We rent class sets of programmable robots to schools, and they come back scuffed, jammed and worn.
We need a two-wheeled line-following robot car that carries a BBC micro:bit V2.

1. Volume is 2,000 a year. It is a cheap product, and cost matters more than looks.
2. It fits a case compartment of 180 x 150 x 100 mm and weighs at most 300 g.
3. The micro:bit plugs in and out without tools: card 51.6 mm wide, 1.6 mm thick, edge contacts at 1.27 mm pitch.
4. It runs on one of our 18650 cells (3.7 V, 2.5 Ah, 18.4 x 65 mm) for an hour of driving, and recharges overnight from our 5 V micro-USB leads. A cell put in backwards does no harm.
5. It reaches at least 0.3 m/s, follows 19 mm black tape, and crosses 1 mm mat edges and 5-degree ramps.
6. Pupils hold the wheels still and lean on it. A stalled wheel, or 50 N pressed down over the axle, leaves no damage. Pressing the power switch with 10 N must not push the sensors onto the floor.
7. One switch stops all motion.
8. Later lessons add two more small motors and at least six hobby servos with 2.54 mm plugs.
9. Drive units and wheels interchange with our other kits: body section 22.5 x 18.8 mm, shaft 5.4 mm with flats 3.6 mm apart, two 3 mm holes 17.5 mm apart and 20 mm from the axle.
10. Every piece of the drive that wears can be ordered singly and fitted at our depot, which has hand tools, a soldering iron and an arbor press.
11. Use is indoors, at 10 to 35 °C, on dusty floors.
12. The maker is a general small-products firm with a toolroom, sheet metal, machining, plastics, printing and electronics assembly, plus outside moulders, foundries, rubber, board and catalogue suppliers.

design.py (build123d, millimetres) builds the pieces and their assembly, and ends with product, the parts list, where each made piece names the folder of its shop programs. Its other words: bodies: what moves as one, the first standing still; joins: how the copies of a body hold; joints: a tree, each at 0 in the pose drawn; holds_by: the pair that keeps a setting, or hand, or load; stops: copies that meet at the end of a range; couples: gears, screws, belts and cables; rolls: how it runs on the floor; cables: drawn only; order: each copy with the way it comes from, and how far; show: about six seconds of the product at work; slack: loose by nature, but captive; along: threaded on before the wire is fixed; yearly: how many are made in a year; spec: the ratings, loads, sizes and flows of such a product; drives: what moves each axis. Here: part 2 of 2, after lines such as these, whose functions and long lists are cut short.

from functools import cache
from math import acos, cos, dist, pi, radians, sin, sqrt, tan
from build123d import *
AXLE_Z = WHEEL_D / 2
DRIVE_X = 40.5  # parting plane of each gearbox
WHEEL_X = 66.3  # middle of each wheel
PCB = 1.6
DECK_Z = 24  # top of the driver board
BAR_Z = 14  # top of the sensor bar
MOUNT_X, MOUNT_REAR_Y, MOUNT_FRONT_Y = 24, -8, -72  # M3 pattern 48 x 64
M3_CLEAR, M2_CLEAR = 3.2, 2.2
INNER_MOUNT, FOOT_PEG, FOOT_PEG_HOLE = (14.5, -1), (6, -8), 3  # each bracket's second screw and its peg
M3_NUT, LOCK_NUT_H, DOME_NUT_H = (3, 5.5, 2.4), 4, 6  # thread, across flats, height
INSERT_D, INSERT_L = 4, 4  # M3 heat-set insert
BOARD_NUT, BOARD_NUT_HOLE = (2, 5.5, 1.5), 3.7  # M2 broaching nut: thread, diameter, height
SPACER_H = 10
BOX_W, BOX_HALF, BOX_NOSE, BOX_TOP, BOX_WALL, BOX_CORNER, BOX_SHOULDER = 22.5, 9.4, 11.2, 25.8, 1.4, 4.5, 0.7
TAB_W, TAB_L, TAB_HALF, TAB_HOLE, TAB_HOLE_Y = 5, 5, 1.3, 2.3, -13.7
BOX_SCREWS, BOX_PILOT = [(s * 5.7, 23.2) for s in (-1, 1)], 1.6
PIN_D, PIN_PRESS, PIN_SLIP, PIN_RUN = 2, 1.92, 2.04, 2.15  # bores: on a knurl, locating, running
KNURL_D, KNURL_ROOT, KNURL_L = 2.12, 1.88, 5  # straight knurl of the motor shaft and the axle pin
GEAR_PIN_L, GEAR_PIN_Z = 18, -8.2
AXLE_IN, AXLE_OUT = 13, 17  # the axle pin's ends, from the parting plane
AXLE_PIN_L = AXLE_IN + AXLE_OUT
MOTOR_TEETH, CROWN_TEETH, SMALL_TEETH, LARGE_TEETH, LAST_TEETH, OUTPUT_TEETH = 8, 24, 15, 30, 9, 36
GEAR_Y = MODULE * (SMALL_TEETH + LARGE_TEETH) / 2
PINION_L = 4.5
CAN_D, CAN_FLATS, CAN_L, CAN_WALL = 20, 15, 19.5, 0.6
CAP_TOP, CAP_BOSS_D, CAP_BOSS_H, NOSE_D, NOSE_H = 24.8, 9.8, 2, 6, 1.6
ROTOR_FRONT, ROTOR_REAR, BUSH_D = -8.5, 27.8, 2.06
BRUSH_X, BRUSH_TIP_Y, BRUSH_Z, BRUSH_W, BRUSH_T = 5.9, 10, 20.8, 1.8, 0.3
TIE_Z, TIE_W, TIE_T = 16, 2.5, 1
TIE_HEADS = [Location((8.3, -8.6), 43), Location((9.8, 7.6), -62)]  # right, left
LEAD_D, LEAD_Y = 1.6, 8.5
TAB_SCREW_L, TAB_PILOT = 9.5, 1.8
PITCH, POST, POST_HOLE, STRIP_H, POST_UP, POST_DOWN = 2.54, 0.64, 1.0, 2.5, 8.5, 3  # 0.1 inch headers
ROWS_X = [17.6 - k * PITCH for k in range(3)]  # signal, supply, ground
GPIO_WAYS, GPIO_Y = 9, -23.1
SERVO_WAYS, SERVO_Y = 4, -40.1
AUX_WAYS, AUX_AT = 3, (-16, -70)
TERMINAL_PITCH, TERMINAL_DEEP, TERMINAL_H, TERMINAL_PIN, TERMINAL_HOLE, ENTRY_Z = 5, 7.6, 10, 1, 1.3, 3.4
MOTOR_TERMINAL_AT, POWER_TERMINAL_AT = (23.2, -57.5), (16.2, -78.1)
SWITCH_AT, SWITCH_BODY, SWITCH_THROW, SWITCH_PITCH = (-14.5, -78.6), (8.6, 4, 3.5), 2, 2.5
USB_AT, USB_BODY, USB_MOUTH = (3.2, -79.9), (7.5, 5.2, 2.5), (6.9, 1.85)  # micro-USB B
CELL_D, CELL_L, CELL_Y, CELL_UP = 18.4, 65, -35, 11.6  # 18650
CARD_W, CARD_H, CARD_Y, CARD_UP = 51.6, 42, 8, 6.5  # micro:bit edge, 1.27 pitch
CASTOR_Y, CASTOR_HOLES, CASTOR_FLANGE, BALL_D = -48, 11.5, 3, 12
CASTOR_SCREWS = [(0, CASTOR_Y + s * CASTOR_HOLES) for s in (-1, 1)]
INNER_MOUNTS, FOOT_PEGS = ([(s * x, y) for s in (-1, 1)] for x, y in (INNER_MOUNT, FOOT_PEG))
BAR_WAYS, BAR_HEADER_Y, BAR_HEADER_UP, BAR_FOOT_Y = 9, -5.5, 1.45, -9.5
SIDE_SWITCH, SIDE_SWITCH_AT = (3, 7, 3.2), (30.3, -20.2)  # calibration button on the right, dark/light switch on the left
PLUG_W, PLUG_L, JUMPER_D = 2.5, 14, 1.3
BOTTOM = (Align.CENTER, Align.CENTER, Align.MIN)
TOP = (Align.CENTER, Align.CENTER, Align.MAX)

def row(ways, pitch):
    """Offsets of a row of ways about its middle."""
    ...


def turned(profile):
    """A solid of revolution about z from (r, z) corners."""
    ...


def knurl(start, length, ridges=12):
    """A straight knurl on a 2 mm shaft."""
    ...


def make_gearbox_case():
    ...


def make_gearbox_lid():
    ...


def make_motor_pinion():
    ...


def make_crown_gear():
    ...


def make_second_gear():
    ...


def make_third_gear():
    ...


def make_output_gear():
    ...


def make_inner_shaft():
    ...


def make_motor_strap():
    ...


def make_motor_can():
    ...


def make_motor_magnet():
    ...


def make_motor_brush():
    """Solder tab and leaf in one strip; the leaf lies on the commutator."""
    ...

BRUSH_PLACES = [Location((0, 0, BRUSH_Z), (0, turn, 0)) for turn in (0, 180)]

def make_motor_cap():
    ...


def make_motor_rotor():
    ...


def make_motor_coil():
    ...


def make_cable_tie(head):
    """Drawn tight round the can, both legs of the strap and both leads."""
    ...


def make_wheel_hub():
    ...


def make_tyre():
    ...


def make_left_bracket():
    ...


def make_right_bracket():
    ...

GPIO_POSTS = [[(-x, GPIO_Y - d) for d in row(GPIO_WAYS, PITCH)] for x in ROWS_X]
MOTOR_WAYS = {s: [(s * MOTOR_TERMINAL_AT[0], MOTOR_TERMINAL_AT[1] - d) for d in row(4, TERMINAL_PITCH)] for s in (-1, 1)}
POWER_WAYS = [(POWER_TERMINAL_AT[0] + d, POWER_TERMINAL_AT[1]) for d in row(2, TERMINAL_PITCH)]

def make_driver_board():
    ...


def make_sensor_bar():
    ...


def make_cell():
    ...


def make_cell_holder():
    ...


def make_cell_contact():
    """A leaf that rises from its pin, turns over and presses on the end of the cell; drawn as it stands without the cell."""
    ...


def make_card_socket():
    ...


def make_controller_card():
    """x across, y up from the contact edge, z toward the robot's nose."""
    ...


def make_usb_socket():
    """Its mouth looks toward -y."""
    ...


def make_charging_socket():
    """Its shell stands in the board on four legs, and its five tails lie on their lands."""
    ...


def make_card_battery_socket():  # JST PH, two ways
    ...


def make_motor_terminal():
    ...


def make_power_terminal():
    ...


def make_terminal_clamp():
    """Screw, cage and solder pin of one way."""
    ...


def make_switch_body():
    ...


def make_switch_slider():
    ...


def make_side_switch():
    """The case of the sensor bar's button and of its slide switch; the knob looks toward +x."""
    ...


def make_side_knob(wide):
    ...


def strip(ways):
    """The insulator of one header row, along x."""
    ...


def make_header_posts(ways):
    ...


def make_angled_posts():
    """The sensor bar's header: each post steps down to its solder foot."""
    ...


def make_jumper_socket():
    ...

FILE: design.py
def make_castor_housing():
    """z from the floor."""
    top, r = DECK_Z - PCB, BALL_D / 2
    with BuildPart() as housing:
        add(turned([(0, r - 2.5), (r + 0.6, r - 2.5), (r + 1.5, r), (r + 1.5, top), (r, top), (r, BALL_D + 1.5), (0, BALL_D + 1.5)]))
        with BuildSketch(Plane.XY.offset(top)):
            SlotCenterToCenter(2 * CASTOR_HOLES, 8, rotation=90)
            Circle(r, mode=Mode.SUBTRACT)
            with Locations(*[(x, y - CASTOR_Y) for x, y in CASTOR_SCREWS]):
                Circle(M2_CLEAR / 2, mode=Mode.SUBTRACT)
        extrude(amount=-CASTOR_FLANGE)
        with Locations((0, 0, r)):
            Sphere(r + 0.08, mode=Mode.SUBTRACT)
    return housing.part


def make_castor_ball():
    with BuildPart() as ball:
        Sphere(BALL_D / 2)
    return ball.part


# ================================================================ standard parts
def pan_screw(d, length, head_d, head_h, tapping=False):
    r, h = d / 2, head_d / 2
    tip = [(0.2, -length), (r, 0.8 * d - length)] if tapping else [(0.76 * r, -length), (r, 0.12 * d - length)]
    with BuildPart() as screw:
        add(turned([(0, -length), *tip, (r, 0), (h, 0), (h, 0.5 * head_h), (0.85 * h, 0.8 * head_h), (0.6 * h, head_h), (0, head_h)]))
        with Locations((0, 0, head_h)):
            for turn in (0, 90):
                Box(h, 0.2 * d, 0.6 * head_h, rotation=(0, 0, turn), align=TOP, mode=Mode.SUBTRACT)
    return screw.part


def hexagon(hole, flats, height):
    corner = flats / sqrt(3)
    with BuildPart() as nut:
        with BuildSketch():
            RegularPolygon(corner, 6)
        extrude(amount=height)
        edge = 0.06 * flats
        add(turned([(hole / 2, 0), (flats / 2, 0), (corner + 0.05, edge), (corner + 0.05, height - edge), (flats / 2, height), (hole / 2, height)]), mode=Mode.INTERSECT)
    return nut.part


def dowel(length):
    r = PIN_D / 2
    return turned([(0, 0), (r - 0.2, 0), (r, 0.2), (r, length - 0.2), (r - 0.2, length), (0, length)])


def make_axle_pin():
    with BuildPart() as pin:
        with Locations((0, 0, KNURL_L - AXLE_IN)):
            Cylinder(PIN_D / 2, AXLE_PIN_L - 2 * KNURL_L, align=BOTTOM)
        for start in (-AXLE_IN, AXLE_OUT - KNURL_L):
            add(knurl(start, KNURL_L))
    return pin.part


def make_lock_nut():
    hole, flats, height = M3_NUT
    with BuildPart() as nut:
        add(hexagon(*M3_NUT))
        add(turned([(hole / 2, height), (flats / 2 - 0.15, height), (flats / 2 - 0.15, LOCK_NUT_H - 0.4), (flats / 2 - 0.55, LOCK_NUT_H), (hole / 2, LOCK_NUT_H)]))
    return nut.part


def make_dome_nut():
    hole, flats, height = M3_NUT
    r = flats / 2 - 0.15
    with BuildPart() as nut:
        add(hexagon(*M3_NUT))
        with BuildSketch(Plane.XZ):
            with BuildLine():
                Polyline((0, DOME_NUT_H), (0, height), (r, height), (r, DOME_NUT_H - r))
                RadiusArc((r, DOME_NUT_H - r), (0, DOME_NUT_H), -r)
            make_face()
        revolve(axis=Axis.Z)
        Hole(hole / 2, depth=0.7 * DOME_NUT_H)
    return nut.part


def make_insert():
    """Its knurls are drawn plain"""
    with BuildPart() as insert:
        Cylinder(INSERT_D / 2, INSERT_L, align=TOP)
        Hole(M3_NUT[0] / 2, depth=INSERT_L)
    return insert.part


def make_board_nut():
    """Its toothed shank, drawn plain, is pressed into the board from above"""
    thread, d, height = BOARD_NUT
    shank = BOARD_NUT_HOLE / 2 + 0.04
    return turned([(thread / 2, -height), (shank - 0.2, -height), (shank, 0.3 - height), (shank, 0), (d / 2, 0), (d / 2, height), (thread / 2, height)])


# ================================================================ places
SIDES = (-1, 1)  # right, left: copies 1 and 2
DRIVES = [Location(Plane((s * DRIVE_X, 0, AXLE_Z), x_dir=(0, s, 0), z_dir=(s, 0, 0))) for s in SIDES]
MOTORS = [drive * Location((0, BOX_TOP, 0), (-90, 0, 0)) for drive in DRIVES]
WHEELS = [drive * Pos(0, 0, WHEEL_X - DRIVE_X) for drive in DRIVES]
FLIP = Location((0, 0, 0), (0, 180, 0))
DECK = Pos(0, 0, DECK_Z)
BAR = Pos(0, MOUNT_FRONT_Y, BAR_Z) * FLIP
BAR_NUT_Z = BAR_Z - PCB - M3_NUT[2]
BAR_ENDS = [BAR * Location((-s * SIDE_SWITCH_AT[0], SIDE_SWITCH_AT[1], PCB), (0, 0, 90 + 90 * s)) for s in SIDES]
CARD = DECK * Location((0, CARD_Y, CARD_UP), (90, 0, 0))

# colour, header row and way on the driver board, way on the sensor bar (D5 D4 D3 D2 D1 CAL AN GND VCC)
JUMPERS = [("#7a4a32", 0, 2, 0), ("#d8303a", 0, 3, 1), ("#f08a24", 0, 4, 2), ("#f2e04a", 0, 5, 3), ("#2fae7a", 0, 8, 4), ("#2a6fc0", 2, 7, 7), ("#6a4fa3", 1, 6, 8)]
BAR_PLUG_Y, BAR_PLUG_Z = MOUNT_FRONT_Y + BAR_HEADER_Y + STRIP_H / 2, BAR_Z - PCB - BAR_HEADER_UP


def on_deck(x, y, turn=0):
    return DECK * Location((x, y, 0), (0, 0, turn))


if __name__ == "__main__":
    case, lid, pinion, crown, second, third = make_gearbox_case(), make_gearbox_lid(), make_motor_pinion(), make_crown_gear(), make_second_gear(), make_third_gear()
    output, inner, strap, hub, tyre = make_output_gear(), make_inner_shaft(), make_motor_strap(), make_wheel_hub(), make_tyre()
    can, cap, magnet, brush, rotor, coil = make_motor_can(), make_motor_cap(), make_motor_magnet(), make_motor_brush(), make_motor_rotor(), make_motor_coil()
    gear_pin, axle_pin = dowel(GEAR_PIN_L), make_axle_pin()
    box_screw, tab_screw = pan_screw(2, 16, 3.8, 1.66, True), pan_screw(2.2, TAB_SCREW_L, 4.2, 1.83, True)
    bracket_screw, foot_screw, bar_screw, castor_screw = pan_screw(3, 16, 5.6, 2.4), pan_screw(3, 6, 5.6, 2.4), pan_screw(3, 20, 5.6, 2.4), pan_screw(2, 5, 4, 1.6)
    nut, lock_nut, board_nut, spacer = hexagon(*M3_NUT), make_lock_nut(), make_board_nut(), hexagon(M3_CLEAR, 5, SPACER_H)
    contact, block, clamp, usb, plug = make_cell_contact(), make_motor_terminal(), make_terminal_clamp(), make_usb_socket(), make_jumper_socket()
    side_switch, dome_nut, insert = make_side_switch(), make_dome_nut(), make_insert()
    gpio_strip, servo_strip, gpio_posts, servo_posts = strip(GPIO_WAYS), strip(SERVO_WAYS), make_header_posts(GPIO_WAYS), make_header_posts(SERVO_WAYS)

    assembly = Compound(children=[
        Pos(0, 0, DECK_Z - PCB) * make_driver_board(),  # Driver board-1
        BAR * make_sensor_bar(),  # Sensor bar-1
        Location() * make_right_bracket(),  # Right bracket-1
        Location() * make_left_bracket(),  # Left bracket-1
        *[d * FLIP * case for d in DRIVES],  # Gearbox case
        *[d * lid for d in DRIVES],  # Gearbox lid
        *[d * Pos(0, GEAR_Y, GEAR_PIN_Z) * gear_pin for d in DRIVES],  # Gear pin
        *[d * axle_pin for d in DRIVES],  # Axle pin
        *[d * FLIP * inner for d in DRIVES],  # Inner shaft
        *[d * Pos(0, GEAR_Y) * crown for d in DRIVES],  # Crown gear
        *[d * second for d in DRIVES],  # Second gear
        *[d * Pos(0, GEAR_Y) * third for d in DRIVES],  # Third gear
        *[d * output for d in DRIVES],  # Output gear
        *[d * Pos(x, y, BOX_HALF) * box_screw for d in DRIVES for x, y in BOX_SCREWS],  # Gearbox screw
        *[d * Pos(0, TAB_HOLE_Y, TAB_HALF) * tab_screw for d in DRIVES],  # Tab screw
        *[m * Location((0, 0, ROTOR_FRONT + PINION_L), (180, 0, 0)) * pinion for m in MOTORS],  # Motor pinion
        *[m * can for m in MOTORS],  # Motor can
        *[m * cap for m in MOTORS],  # Motor cap
        *[m * Rot(0, 0, turn) * magnet for m in MOTORS for turn in (0, 180)],  # Motor magnet
        *[m * place * brush for m in MOTORS for place in BRUSH_PLACES],  # Motor brush
        *[m * rotor for m in MOTORS],  # Motor rotor
        *[m * Rot(0, 0, turn) * coil for m in MOTORS for turn in (0, 120, 240)],  # Motor coil
        *[m * Location((0, 0, CAP_TOP), (0, 0, 90)) * strap for m in MOTORS],  # Motor strap
        MOTORS[0] * Pos(0, 0, TIE_Z) * make_cable_tie(TIE_HEADS[0]),  # Right cable tie-1
        MOTORS[1] * Pos(0, 0, TIE_Z) * make_cable_tie(TIE_HEADS[1]),  # Left cable tie-1
        *[w * hub for w in WHEELS],  # Wheel hub
        *[w * tyre for w in WHEELS],  # Tyre
        *[Pos(s * MOUNT_X, MOUNT_REAR_Y, DECK_Z + SPACER_H) * bracket_screw for s in SIDES],  # Bracket screw
        *[Pos(s * MOUNT_X, MOUNT_REAR_Y, DECK_Z) * spacer for s in SIDES],  # Spacer
        *[on_deck(x, y) * foot_screw for x, y in INNER_MOUNTS],  # Foot screw
        *[Pos(s * x, y, DECK_Z - PCB) * insert for s in SIDES for x, y in ((MOUNT_X, MOUNT_REAR_Y), INNER_MOUNT)],  # Bracket insert
        *[Pos(s * MOUNT_X, MOUNT_FRONT_Y, DECK_Z + M3_NUT[2]) * bar_screw for s in SIDES],  # Bar screw
        *[Pos(s * MOUNT_X, MOUNT_FRONT_Y, z) * nut for z in (DECK_Z, BAR_Z, BAR_NUT_Z) for s in SIDES],  # Bar nut
        *[Pos(s * MOUNT_X, MOUNT_FRONT_Y, DECK_Z - PCB) * FLIP * lock_nut for s in SIDES],  # Bar lock nut
        *[Pos(s * MOUNT_X, MOUNT_FRONT_Y, BAR_NUT_Z) * FLIP * dome_nut for s in SIDES],  # Bar dome nut
        Pos(0, CASTOR_Y) * make_castor_housing(),  # Castor housing-1
        Pos(0, CASTOR_Y, BALL_D / 2) * make_castor_ball(),  # Castor ball-1
        *[Pos(x, y, DECK_Z - PCB - CASTOR_FLANGE) * FLIP * castor_screw for x, y in CASTOR_SCREWS],  # Castor screw
        *[on_deck(x, y) * board_nut for x, y in CASTOR_SCREWS],  # Castor nut
        on_deck(0, CELL_Y) * make_cell_holder(),  # Cell holder-1
        *[on_deck(0, CELL_Y, turn) * contact for turn in (0, 180)],  # Cell contact
        DECK * Location((0, CELL_Y - CELL_L / 2, CELL_UP), (-90, 0, 0)) * make_cell(),  # Cell-1
        on_deck(0, CARD_Y) * make_card_socket(),  # Card socket-1
        CARD * make_controller_card(),  # Controller card-1
        CARD * Location((0, CARD_H - 2, PCB / 2), (0, 0, 180)) * usb,  # Card USB socket-1
        CARD * Pos(19.2, CARD_H - 3.7, PCB / 2) * make_card_battery_socket(),  # Card battery socket-1
        *[on_deck(s * MOTOR_TERMINAL_AT[0], MOTOR_TERMINAL_AT[1], 90 * s) * block for s in SIDES],  # Motor terminal
        *[on_deck(x, y, 90 * s) * clamp for s in SIDES for x, y in MOTOR_WAYS[s]],  # Motor terminal clamp
        on_deck(*POWER_TERMINAL_AT) * make_power_terminal(),  # Power terminal-1
        *[on_deck(x, y) * clamp for x, y in POWER_WAYS],  # Power terminal clamp
        on_deck(*USB_AT) * make_charging_socket(),  # Charging socket-1
        on_deck(*SWITCH_AT) * make_switch_body(),  # Power switch-1
        on_deck(SWITCH_AT[0] - SWITCH_THROW / 2, SWITCH_AT[1]) * make_switch_slider(),  # Power switch slider-1
        on_deck(-ROWS_X[0], GPIO_Y, 90) * gpio_strip,  # GPIO signal strip-1
        on_deck(-ROWS_X[1], GPIO_Y, 90) * gpio_strip,  # GPIO supply strip-1
        on_deck(-ROWS_X[2], GPIO_Y, 90) * gpio_strip,  # GPIO ground strip-1
        *[on_deck(-x, GPIO_Y, 90) * gpio_posts for x in ROWS_X],  # GPIO posts
        *[on_deck(s * ROWS_X[0], SERVO_Y, 90) * servo_strip for s in SIDES],  # Servo signal strip
        *[on_deck(s * ROWS_X[1], SERVO_Y, 90) * servo_strip for s in SIDES],  # Servo supply strip
        *[on_deck(s * ROWS_X[2], SERVO_Y, 90) * servo_strip for s in SIDES],  # Servo ground strip
        *[on_deck(s * x, SERVO_Y, 90) * servo_posts for s in SIDES for x in ROWS_X],  # Servo posts
        on_deck(*AUX_AT) * strip(AUX_WAYS),  # Bus header strip-1
        on_deck(*AUX_AT) * make_header_posts(AUX_WAYS),  # Bus header posts-1
        Location((0, BAR_PLUG_Y, BAR_PLUG_Z), (90, 0, 0)) * strip(BAR_WAYS),  # Bar header strip-1
        BAR * Pos(0, 0, PCB) * make_angled_posts(),  # Bar header posts-1
        BAR_ENDS[0] * side_switch,  # Calibration button-1
        BAR_ENDS[0] * make_side_knob(3.3),  # Calibration button knob-1
        BAR_ENDS[1] * side_switch,  # Mode switch-1
        BAR_ENDS[1] * Pos(0, 0.9) * make_side_knob(1.5),  # Mode switch knob-1
        *[Location((*GPIO_POSTS[r][way], DECK_Z + STRIP_H), (0, 0, 180)) * plug for _, r, way, _ in JUMPERS],  # Jumper socket
        *[Location((row(BAR_WAYS, PITCH)[way], BAR_PLUG_Y, BAR_PLUG_Z), (-90, 0, 90)) * plug for *_, way in JUMPERS],  # Jumper socket
    ])


# ================================================================ product
def both(name):
    return [f"{name}-1", f"{name}-2"]


def some(name, first, count):
    return [f"{name}-{first + k}" for k in range(count)]


def cable(d, colour, start, points, end):
    """A wire through points, which leaves along start and arrives along end."""
    ways = [start, *[tuple(((Vector(b) - Vector(a)).normalized() + (Vector(c) - Vector(b)).normalized()).normalized()) for a, b, c in zip(points, points[1:], points[2:])], end]
    return {"d": d, "finish": f"{colour} plastic", "through": [["chassis", list(p), list(w)] for p, w in zip(points, ways)]}


def motor_lead(side, way, loop):
    """From a solder tab, down under the cable tie, and in a loop to its way of the terminal on that side."""
    x, y = side * (DRIVE_X - LEAD_Y), side * (1 - 2 * way) * (BRUSH_X + BRUSH_T / 2)
    motor, (wx, wy), wz = AXLE_Z + BOX_TOP, MOTOR_WAYS[side][way], DECK_Z + ENTRY_Z
    tab, tie = motor + BRUSH_Z - BRUSH_W / 2, motor + TIE_Z
    return cable(LEAD_D, (BLACK, RED)[way], (0, 0, -1), [(x, y, tab), (x, y, tie), *loop, (wx + side * 5, wy, wz), (wx + side * 2.5, wy, wz), (wx, wy, wz)], (-side, 0, 0))


def jumper(k):
    """One wire of the ribbon: up from its header, over the cell, down the left side, and under the board in front of the castor."""
    colour, r, way, bar_way = JUMPERS[k]
    (x, y), end_x, across = GPIO_POSTS[r][way], row(BAR_WAYS, PITCH)[bar_way], -row(len(JUMPERS), JUMPER_D + 0.05)[k]
    top, mouth = DECK_Z + STRIP_H + PLUG_L, BAR_PLUG_Y + PLUG_L
    arch = [(px, py + across, pz) for px, py, pz in RIBBON]
    gather = (x - 0.8, 0.85 * arch[0][1] + 0.15 * y, top + 11)
    twist = [(px + dx * across, py + dy * across, pz + dz * across) for (px, py, pz), (dx, dy, dz) in RIBBON_TWIST]
    bend, rise = JUMPER_BENDS[k], twist[-1][2] - BAR_PLUG_Z
    turn = [(end_x + bend * (1 - cos(a)), mouth + bend * sin(a), BAR_PLUG_Z + rise * sin(a) ** 2) for a in map(radians, (90, 60, 30, 0))]
    past = [(x, mouth + bend, BAR_PLUG_Z + rise) for x in (turn[0][0] + 2.5,) if x < twist[-1][0] - 4]
    return cable(JUMPER_D, colour, (0, 0, 1), [(x, y, top - 2.9), (x, y, top + 0.5), gather, *arch, *twist, *past, *turn, (end_x, mouth - 2.9, BAR_PLUG_Z)], (0, -1, 0))


RIBBON = [(-19.4, -25.7, 60), (-17.6, -25.7, 65.4), (-13, -26, 70.3), (-3, -26.5, 72.8), (9, -28, 72), (18.5, -30.5, 69), (27, -34.5, 61.5), (32, -38.5, 51), (33.5, -41, 38), (33.5, -43, 26)]
RIBBON_TWIST = [((32.5, -47, 17), (0, 0.95, -0.4)), ((27, -53, 12.5), (-0.3, 0.8, 0.65)), ((19, -56.8, 12.4), (0, 0.15, 1.05))]  # its middle and the way across it
JUMPER_BENDS = [5.6] * 6 + [4.2]
RED, BLACK = "#d8303f", "#141414"
UP, DOWN = [0, 0, 1], [0, 0, -1]
NAMES = {1: "right", 2: "left"}
MOTOR = "brushed DC motor size 130 with knurled shaft, 3-6 V 1 W"
CARD_UNIT = "BBC micro:bit V2 controller 3.3 V 0.1 W"
SWITCH, CASTOR, HOLDER = "slide switch SPDT 2.5 mm pitch 0.5 A", "ball castor, 12 mm steel ball, 22.4 high", "18650 cell holder with leaf contacts 5 A"
MOTOR_BLOCK, POWER_BLOCK = "screw terminal block 4 ways 5 mm 10 A", "screw terminal block 2 ways 5 mm 10 A"
BUTTON, MODE_SWITCH = "side-push tactile switch 7 x 3, 50 mA", "side slide switch SPDT 7 x 3, 0.3 A"
GPIO, SERVO, BUS, ANGLED = "pin header 3 x 9, 2.54 mm 3 A", "pin header 3 x 4, 2.54 mm 3 A", "pin header 1 x 3, 2.54 mm 3 A", "angled pin header 1 x 9, 2.54 mm 3 A"


def made(name, material, finish, **more):
    return {name: {"folder": name.lower().replace(" ", "_"), "material": material, "finish": finish, **more}}


def bought(name, what, material, finish, grams, **more):
    return {name: {"bought": what, "material": material, "finish": finish, "grams": grams, **more}}


def put(copies, way=None, travel=30):
    return {"put": [copies] if isinstance(copies, str) else copies, **({"from": list(way), "travel": travel} if way else {})}


def motor_parts(n):
    return [f"Motor can-{n}", f"Motor cap-{n}", f"Motor rotor-{n}", *some("Motor magnet", 2 * n - 1, 2), *some("Motor brush", 2 * n - 1, 2), *some("Motor coil", 3 * n - 2, 3)]


def drive_steps(n, s):
    out, side = [s, 0, 0], NAMES[n]
    return [
        {"group": f"{side} motor", "steps": [put(motor_parts(n)), put(f"Motor pinion-{n}", DOWN, 10)]},
        {"group": f"{side} gearmotor", "steps": [
            put(f"Gearbox case-{n}"),
            *[put(f"{name}-{n}", out, 40) for name in ("Gear pin", "Inner shaft", "Axle pin", "Crown gear", "Second gear")], put(f"@{side} motor", out),
            *[put(f"{name}-{n}", out, 40) for name in ("Third gear", "Output gear", "Gearbox lid")],
            put(some("Gearbox screw", 2 * n - 1, 2), out), put(f"Motor strap-{n}", UP),
            {"put": [f"{side.title()} cable tie-1"], "in_place": "tied"}]},
        {"group": f"{side} drive", "steps": [put(f"{side.title()} bracket-1"), put(some("Bracket insert", 2 * n - 1, 2), UP, 10), put(f"@{side} gearmotor", UP), put(f"Tab screw-{n}", out)]},
        {"group": f"{side} wheel", "steps": [put(f"Wheel hub-{n}"), put(f"Tyre-{n}", out)]},
        {"group": f"{side} hanger", "steps": [put(f"Bar screw-{n}"), put(f"Bar nut-{n}", DOWN, 22)]}]


def drive_joints(n, s):
    side = NAMES[n]
    hinge = lambda name, z, axis: {"name": f"{side} {name}", "type": "hinge", "on": "chassis", "moves": f"{side} {name}", "at": [s * DRIVE_X, 0, z], "axis": axis}
    return [hinge("wheel", AXLE_Z, [1, 0, 0]), hinge("third gear", AXLE_Z + GEAR_Y, [1, 0, 0]), hinge("second gear", AXLE_Z, [1, 0, 0]),
            hinge("crown gear", AXLE_Z + GEAR_Y, [1, 0, 0]), hinge("rotor", AXLE_Z + BOX_TOP + CAN_L / 2, UP)]


def drive_couples(n, s):
    side = NAMES[n]
    mesh = lambda follows, drive, ratio, a, b: {"follows": f"{side} {follows}", "drive": f"{side} {drive}", "ratio": ratio, "between": [f"{a}-{n}", f"{b}-{n}"]}
    return [mesh("third gear", "wheel", -OUTPUT_TEETH / LAST_TEETH, "Third gear", "Output gear"),
            mesh("second gear", "third gear", -LARGE_TEETH / SMALL_TEETH, "Second gear", "Third gear"),
            mesh("crown gear", "second gear", -LARGE_TEETH / SMALL_TEETH, "Crown gear", "Second gear"),
            mesh("rotor", "crown gear", s * CROWN_TEETH / MOTOR_TEETH, "Motor pinion", "Crown gear")]


def drive_joins(n):
    # The tyre is stretched 3% onto its bed and driven by friction; only its beads catch behind the flanges
    pairs = [("Axle pin", "Inner shaft", "press"), ("Axle pin", "Output gear", "press"), ("Motor pinion", "Motor rotor", "press"),
             ("Wheel hub", "Output gear", "press"), ("Tyre", "Wheel hub", "snap"), ("Motor strap", "Gearbox case", "snap"), ("Motor strap", "Gearbox lid", "snap")]
    side, inserts = NAMES[n].title(), some("Bracket insert", 2 * n - 1, 2)
    return [*[[f"{a}-{n}", f"{b}-{n}", how] for a, b, how in pairs], [f"{side} cable tie-1", f"Motor can-{n}", "tie"], *[[copy, f"{side} bracket-1", "press"] for copy in inserts]]


ROW_NAMES = ("signal", "supply", "ground")
GPIO_PARTS = ["GPIO signal strip-1", "GPIO supply strip-1", "GPIO ground strip-1", *some("GPIO posts", 1, 3)]
SOLDERED = [*both("Cell contact"), "Card socket-1", "Charging socket-1", "Power switch-1", *some("Motor terminal clamp", 1, 8), *both("Power terminal clamp"),
            *some("GPIO posts", 1, 3), *some("Servo posts", 1, 6), "Bus header posts-1"]

product = {
    "name": "Two-wheeled micro:bit line-following robot",
    "yearly": 2000,
    "pieces": {
        **made("Driver board", "FR4", "#c8242b plastic"),
        **made("Sensor bar", "FR4", "#4a2670 plastic"),
        **made("Right bracket", "PLA", "#0f78d4 plastic"),
        **made("Left bracket", "PLA", "#0f78d4 plastic"),
        **made("Gearbox case", "ABS", "#f0cc0c plastic"),
        **made("Gearbox lid", "ABS", "#f0cc0c plastic"),
        **made("Motor pinion", "acetal (POM)", "white plastic"),
        **made("Crown gear", "PA6", "#f0e8d8 plastic"),
        **made("Second gear", "acetal (POM)", "white plastic"),
        **made("Third gear", "PA6", "#f0e8d8 plastic"),
        **made("Output gear", "acetal (POM)", "white plastic"),
        **made("Inner shaft", "acetal (POM)", "white plastic"),
        **made("Motor strap", "TPU", "#dfe3e6 plastic", flexible=True),
        **made("Wheel hub", "ABS", "#f5dc14 plastic"),
        **made("Tyre", "rubber NR", "black rubber"),
        "Gear pin": {"bought": f"ISO2338 {PIN_D}x{GEAR_PIN_L}"},
        **bought("Axle pin", f"hardened axle {PIN_D} x {AXLE_PIN_L}, both ends knurled", "bearing steel 100Cr6", "steel", 0.7),
        "Gearbox screw": {"bought": "TAPPING 2x16"},
        "Tab screw": {"bought": f"TAPPING 2.2x{TAB_SCREW_L}"},
        "Bracket screw": {"bought": "ISO7045 M3x16"},  # with a nylon locking patch, drawn plain
        "Foot screw": {"bought": "ISO7045 M3x6"},  # with a nylon locking patch
        "Bracket insert": {"bought": f"INSERT M3x{INSERT_L}"},
        "Bar screw": {"bought": "ISO7045 M3x20"},
        "Bar nut": {"bought": "ISO4032 M3"},
        "Bar lock nut": {"bought": "ISO10511 M3"},
        # Each dome locks the nut above it, and meets the floor before the sensor bar does when the nose is pressed down.
        "Bar dome nut": {"bought": "DIN1587 M3", "material": "PA6", "finish": "black plastic"},
        "Castor screw": {"bought": "ISO7045 M2x5"},  # with a nylon locking patch, drawn plain
        **bought("Castor nut", "broaching nut M2 for 1.6 mm boards", "stainless steel 303", "steel", 0.3,
                 threads=[{"male": False, "d": BOARD_NUT[0], "pitch": 0.4, "from": [0, 0, -BOARD_NUT[2]], "to": [0, 0, BOARD_NUT[2]]}]),
        **bought("Spacer", "aluminium spacer 3.2 x 10, 5 across flats", "aluminium 6061-T6", "black paint", 0.4),
        **bought("Motor can", MOTOR, "steel DC01", "zinc steel", 6),
        **bought("Motor cap", MOTOR, "PA6", "black plastic", 1),
        **bought("Motor magnet", MOTOR, "ferrite", "dark grey plastic", 2),
        **bought("Motor brush", MOTOR, "phosphor bronze", "tin", 0.06),
        **bought("Motor rotor", MOTOR, "electrical steel M400-50A", "steel", 4.5),
        **bought("Motor coil", MOTOR, "copper", "copper", 0.6),
        **bought("Right cable tie", "cable tie 2.5 x 100", "PA6", "white plastic", 0.2, flexible=True),
        **bought("Left cable tie", "cable tie 2.5 x 100", "PA6", "white plastic", 0.2, flexible=True),
        **bought("Castor housing", CASTOR, "acetal (POM)", "black plastic", 2.6),
        **bought("Castor ball", CASTOR, "bearing steel 100Cr6", "chrome", 7),
        "Cell": {"bought": "CELL 18650", "finish": "#a8e04a plastic", "grams": 45},
        **bought("Cell holder", HOLDER, "PA6", "black plastic", 8),
        **bought("Cell contact", HOLDER, "stainless spring steel 301", "nickel", 0.4, flexible=True),
        **bought("Card socket", "micro:bit edge socket 80 ways 1.27 mm", "PBT-GF30", "black plastic", 6),
        **bought("Controller card", CARD_UNIT, "FR4", "#161616 plastic", 8),
        **bought("Card USB socket", CARD_UNIT, "stainless steel 304", "nickel", 0.3),
        **bought("Card battery socket", CARD_UNIT, "PA6", "#f2efe2 plastic", 0.3),
        **bought("Motor terminal", MOTOR_BLOCK, "PA6", "black plastic", 1.2),
        **bought("Motor terminal clamp", MOTOR_BLOCK, "brass C260", "nickel", 0.4),
        **bought("Power terminal", POWER_BLOCK, "PA6", "#5cb98c plastic", 0.6),
        **bought("Power terminal clamp", POWER_BLOCK, "brass C260", "nickel", 0.4),
        **bought("Charging socket", "micro-USB B socket with through-hole shell legs, 5 V 1.8 A", "stainless steel 304", "nickel", 0.3),
        **bought("Power switch", SWITCH, "steel DC01", "nickel", 0.4),
        **bought("Power switch slider", SWITCH, "acetal (POM)", "black plastic", 0.05),
        **bought("GPIO signal strip", GPIO, "PBT-GF30", "#24408e plastic", 0.2),
        **bought("GPIO supply strip", GPIO, "PBT-GF30", "#c8242b plastic", 0.2),
        **bought("GPIO ground strip", GPIO, "PBT-GF30", "black plastic", 0.2),
        **bought("GPIO posts", GPIO, "brass C260", "gold", 0.35),
        **bought("Servo signal strip", SERVO, "PBT-GF30", "#f5d327 plastic", 0.1),
        **bought("Servo supply strip", SERVO, "PBT-GF30", "#c8242b plastic", 0.1),
        **bought("Servo ground strip", SERVO, "PBT-GF30", "black plastic", 0.1),
        **bought("Servo posts", SERVO, "brass C260", "gold", 0.15),
        **bought("Bus header strip", BUS, "PBT-GF30", "black plastic", 0.1),
        **bought("Bus header posts", BUS, "brass C260", "gold", 0.1),
        **bought("Bar header strip", ANGLED, "PBT-GF30", "black plastic", 0.2),
        **bought("Bar header posts", ANGLED, "brass C260", "gold", 0.4),
        **bought("Calibration button", BUTTON, "PA6", "#e6e0d2 plastic", 0.1),
        **bought("Calibration button knob", BUTTON, "PA6", "black plastic", 0.02),
        **bought("Mode switch", MODE_SWITCH, "stainless steel 304", "nickel", 0.15),
        **bought("Mode switch knob", MODE_SWITCH, "PA6", "black plastic", 0.01),
        **bought("Jumper socket", "crimp socket for 0.64 mm posts, one way, 1 A", "PA6", "black plastic", 0.15),
    },
    "bodies": {
        "chassis": ["Driver board-1"],
        **{f"{side} wheel": [f"{name}-{n}" for name in ("Output gear", "Axle pin", "Inner shaft", "Wheel hub", "Tyre")] for n, side in NAMES.items()},
        **{f"{side} {gear} gear": [f"{gear.title()} gear-{n}"] for n, side in NAMES.items() for gear in ("third", "second", "crown")},
        **{f"{side} rotor": [f"Motor rotor-{n}", f"Motor pinion-{n}", *some("Motor coil", 3 * n - 2, 3)] for n, side in NAMES.items()},
        "castor ball": ["Castor ball-1"],
        "slider": ["Power switch slider-1"],
    },
    "joins": [
        *drive_joins(1), *drive_joins(2),
        *[[copy, "Driver board-1", "solder"] for copy in SOLDERED],
        *[[copy, "Sensor bar-1", "solder"] for copy in ("Bar header posts-1", "Calibration button-1", "Mode switch-1")],
        *[[f"GPIO {kind} strip-1", f"GPIO posts-{k}", "press"] for k, kind in enumerate(ROW_NAMES, 1)],
        *[[f"Servo {kind} strip-{n}", f"Servo posts-{3 * (n - 1) + k}", "press"] for n in NAMES for k, kind in enumerate(ROW_NAMES, 1)],
        *[[f"{name} header strip-1", f"{name} header posts-1", "press"] for name in ("Bus", "Bar")],
        *[[copy, "Driver board-1", "press"] for copy in both("Castor nut")],
        ["Cell-1", "Cell holder-1", "snap"],
        # The card and the jumper sockets are plugged in and held by their spring contacts
        ["Controller card-1", "Card socket-1", "press"],
        *[[f"Jumper socket-{k + 1}", f"GPIO posts-{r + 1}", "press"] for k, (_, r, _, _) in enumerate(JUMPERS)],
        *[[copy, "Bar header posts-1", "press"] for copy in some("Jumper socket", len(JUMPERS) + 1, len(JUMPERS))],
    ],
    "joints": [
        *drive_joints(1, -1), *drive_joints(2, 1),
        {"name": "castor", "type": "ball", "on": "chassis", "moves": "castor ball", "at": [0, CASTOR_Y, BALL_D / 2], "axis": UP, "slack": True},
        # The switch's own detent keeps the slider at either end; its inside is undrawn
        {"name": "power", "type": "slide", "on": "chassis", "moves": "slider", "at": [*SWITCH_AT, DECK_Z + SWITCH_BODY[2]], "axis": [1, 0, 0], "range": [0, SWITCH_THROW],
         "holds_by": ["Power switch slider-1", "Power switch-1"]},
    ],
    "stops": [{"joint": "power", "at": at, "between": ["Power switch slider-1", "Power switch-1"]} for at in (0, SWITCH_THROW)],
    "couples": [*drive_couples(1, -1), *drive_couples(2, 1)],
    "drives": [{"joint": f"{side} wheel", "by": [f"Motor can-{n}", f"Motor rotor-{n}"], "rated": 0.03, "peak": 0.064, "speed": 690, "brake": False} for n, side in NAMES.items()],
    "rolls": {"along": [0, -1, 0], "wheels": [["right wheel", "Tyre-1"], ["left wheel", "Tyre-2"]]},
    # Rails: VM, 5 A, from the cell's 3.7 V through its fuse, polarity guard and protection, or 4 A from 5 V on the green terminal through its fuse and voltage guard: the four H-bridges.
    #        5 V, 1.2 A, stepped up from VM: bridge logic, jam guard, colour lamps and, through their own fuse, the servo headers.
    #        3V3, 0.25 A, from a regulator behind the converter's second rectifier, so that the card's own USB feeds no other rail: card, pulse generator and sensor bar.
    #        Charger, 0.6 A, from the micro-USB socket or the green terminal, each through a diode; a thermistor beside the cell stops it outside 0 to 45 C.
    # Right motor: bridge Q11 to Q14 (4 A) on decoder U9, rear two ways of the right terminal, one red and one black lead. Left motor: Q19 to Q22 on U10 and the left terminal, likewise.
    # A stalled motor takes 1.8 A (0.064 N m) from a full cell; after about a second the jam guard turns its bridge off.
    # No brakes or encoders: a motor that is not driven coasts, and the gearing stops it.
    # Line sensors: D1 to D5, ground and 3V3 through the seven-wire ribbon to the GPIO header and the card.
    # Stop: the slide switch turns off VM, and with it both drives and the servos.
    "cables": [
        motor_lead(-1, 1, [(-30.8, 5.5, 70.2), (-27.4, 1.3, 67.3), (-25, -7, 70.5), (-25, -17.5, 73.5), (-25.5, -30.5, 77), (-26.5, -39, 77.3), (-28.5, -44.3, 73.3), (-32, -45, 67),
                           (-38.5, -44.7, 61), (-47, -45.5, 54.5), (-55.5, -50, 49.5), (-58.4, -54, 43), (-55, -56, 35.3), (-44, -56, 28.3)]),
        motor_lead(-1, 0, [(-30.8, -6.3, 70), (-29.6, -7, 60), (-28.3, -9, 48), (-27.9, -11.5, 41), (-28.5, -16, 36.8), (-33, -20.5, 36.4), (-40.7, -24.5, 38.5), (-49, -32.5, 38.5),
                           (-52, -40, 37), (-48.7, -46, 33), (-40, -49, 29)]),
        motor_lead(1, 1, [(30.8, -6.6, 70.4), (30, -9.3, 66.8), (30.3, -14, 65), (31.5, -21, 64.6), (36, -29.5, 66), (46, -40, 69), (50, -48, 67.8), (52, -53.7, 59.8), (48, -55, 49.4),
                          (40.5, -55, 38), (35, -55, 30)]),
        motor_lead(1, 0, [(30.7, 5.7, 70), (28.6, 2.5, 60), (27, -4.8, 55.5), (28, -15.7, 55.2), (35, -26, 58), (42, -35, 61.9), (44.5, -40.5, 59), (42, -44.5, 47.8), (37.5, -49, 36),
                          (34, -50, 29.5)]),
        *[jumper(k) for k in range(len(JUMPERS))],
    ],
    "order": [
        *drive_steps(1, -1), *drive_steps(2, 1),
        {"group": "sensor", "steps": [put("Sensor bar-1"), put(["Bar header strip-1", "Bar header posts-1"], DOWN, 10),
                                      *[put([f"{name}-1", f"{name} knob-1"], DOWN, 10) for name in ("Calibration button", "Mode switch")],
                                      *[put(copy, [0, 1, 0], 12) for copy in some("Jumper socket", len(JUMPERS) + 1, len(JUMPERS))]]},
        put("Driver board-1"), put(both("Castor nut"), UP),
        put("Charging socket-1", UP), put("Card socket-1", UP),
        put(["Power switch-1", "Power switch slider-1"], UP), put(["Power terminal-1", *both("Power terminal clamp")], UP),
        *[put([f"Motor terminal-{n}", *some("Motor terminal clamp", 4 * n - 3, 4)], UP) for n in NAMES],
        put(GPIO_PARTS, UP),
        *[put([f"Servo signal strip-{n}", f"Servo supply strip-{n}", f"Servo ground strip-{n}", *some("Servo posts", 3 * n - 2, 3)], UP) for n in NAMES],
        put(["Bus header strip-1", "Bus header posts-1"], UP),
        put(["Cell holder-1", *both("Cell contact")], UP),
        put(["Castor housing-1", "Castor ball-1"], DOWN), put(both("Castor screw"), DOWN),
        *[{"put": [f"@{NAMES[n]} drive"], "path": [[0, 0, -PCB], [30 * s, 0, 0]]} for n, s in zip(NAMES, SIDES)],
        put(both("Foot screw"), UP), put(both("Spacer"), UP), put(both("Bracket screw"), UP),
        put("@right hanger", UP), put("@left hanger", UP), put(both("Bar lock nut"), DOWN), put(some("Bar nut", 3, 2), DOWN),
        put("@sensor", DOWN), put(some("Bar nut", 5, 2), DOWN), put(both("Bar dome nut"), DOWN),
        *[put(copy, UP, 15) for copy in some("Jumper socket", 1, len(JUMPERS))],
        put("@right wheel", [-1, 0, 0]), put("@left wheel", [1, 0, 0]),
        put("Cell-1", UP),
        put(["Controller card-1", "Card USB socket-1", "Card battery socket-1"], UP, 50),
    ],
    "show": [
        {"move": {"power": SWITCH_THROW}, "seconds": 0.6},
        {"move": {"roll": 210}, "seconds": 2.2},
        {"move": {"right wheel": 180, "left wheel": -180}, "seconds": 1.2},
        {"move": {"roll": 0}, "seconds": 2},
    ],
    "spec": {"size": [160, 131, 87], "grams": 260, "volts": 3.7},
}
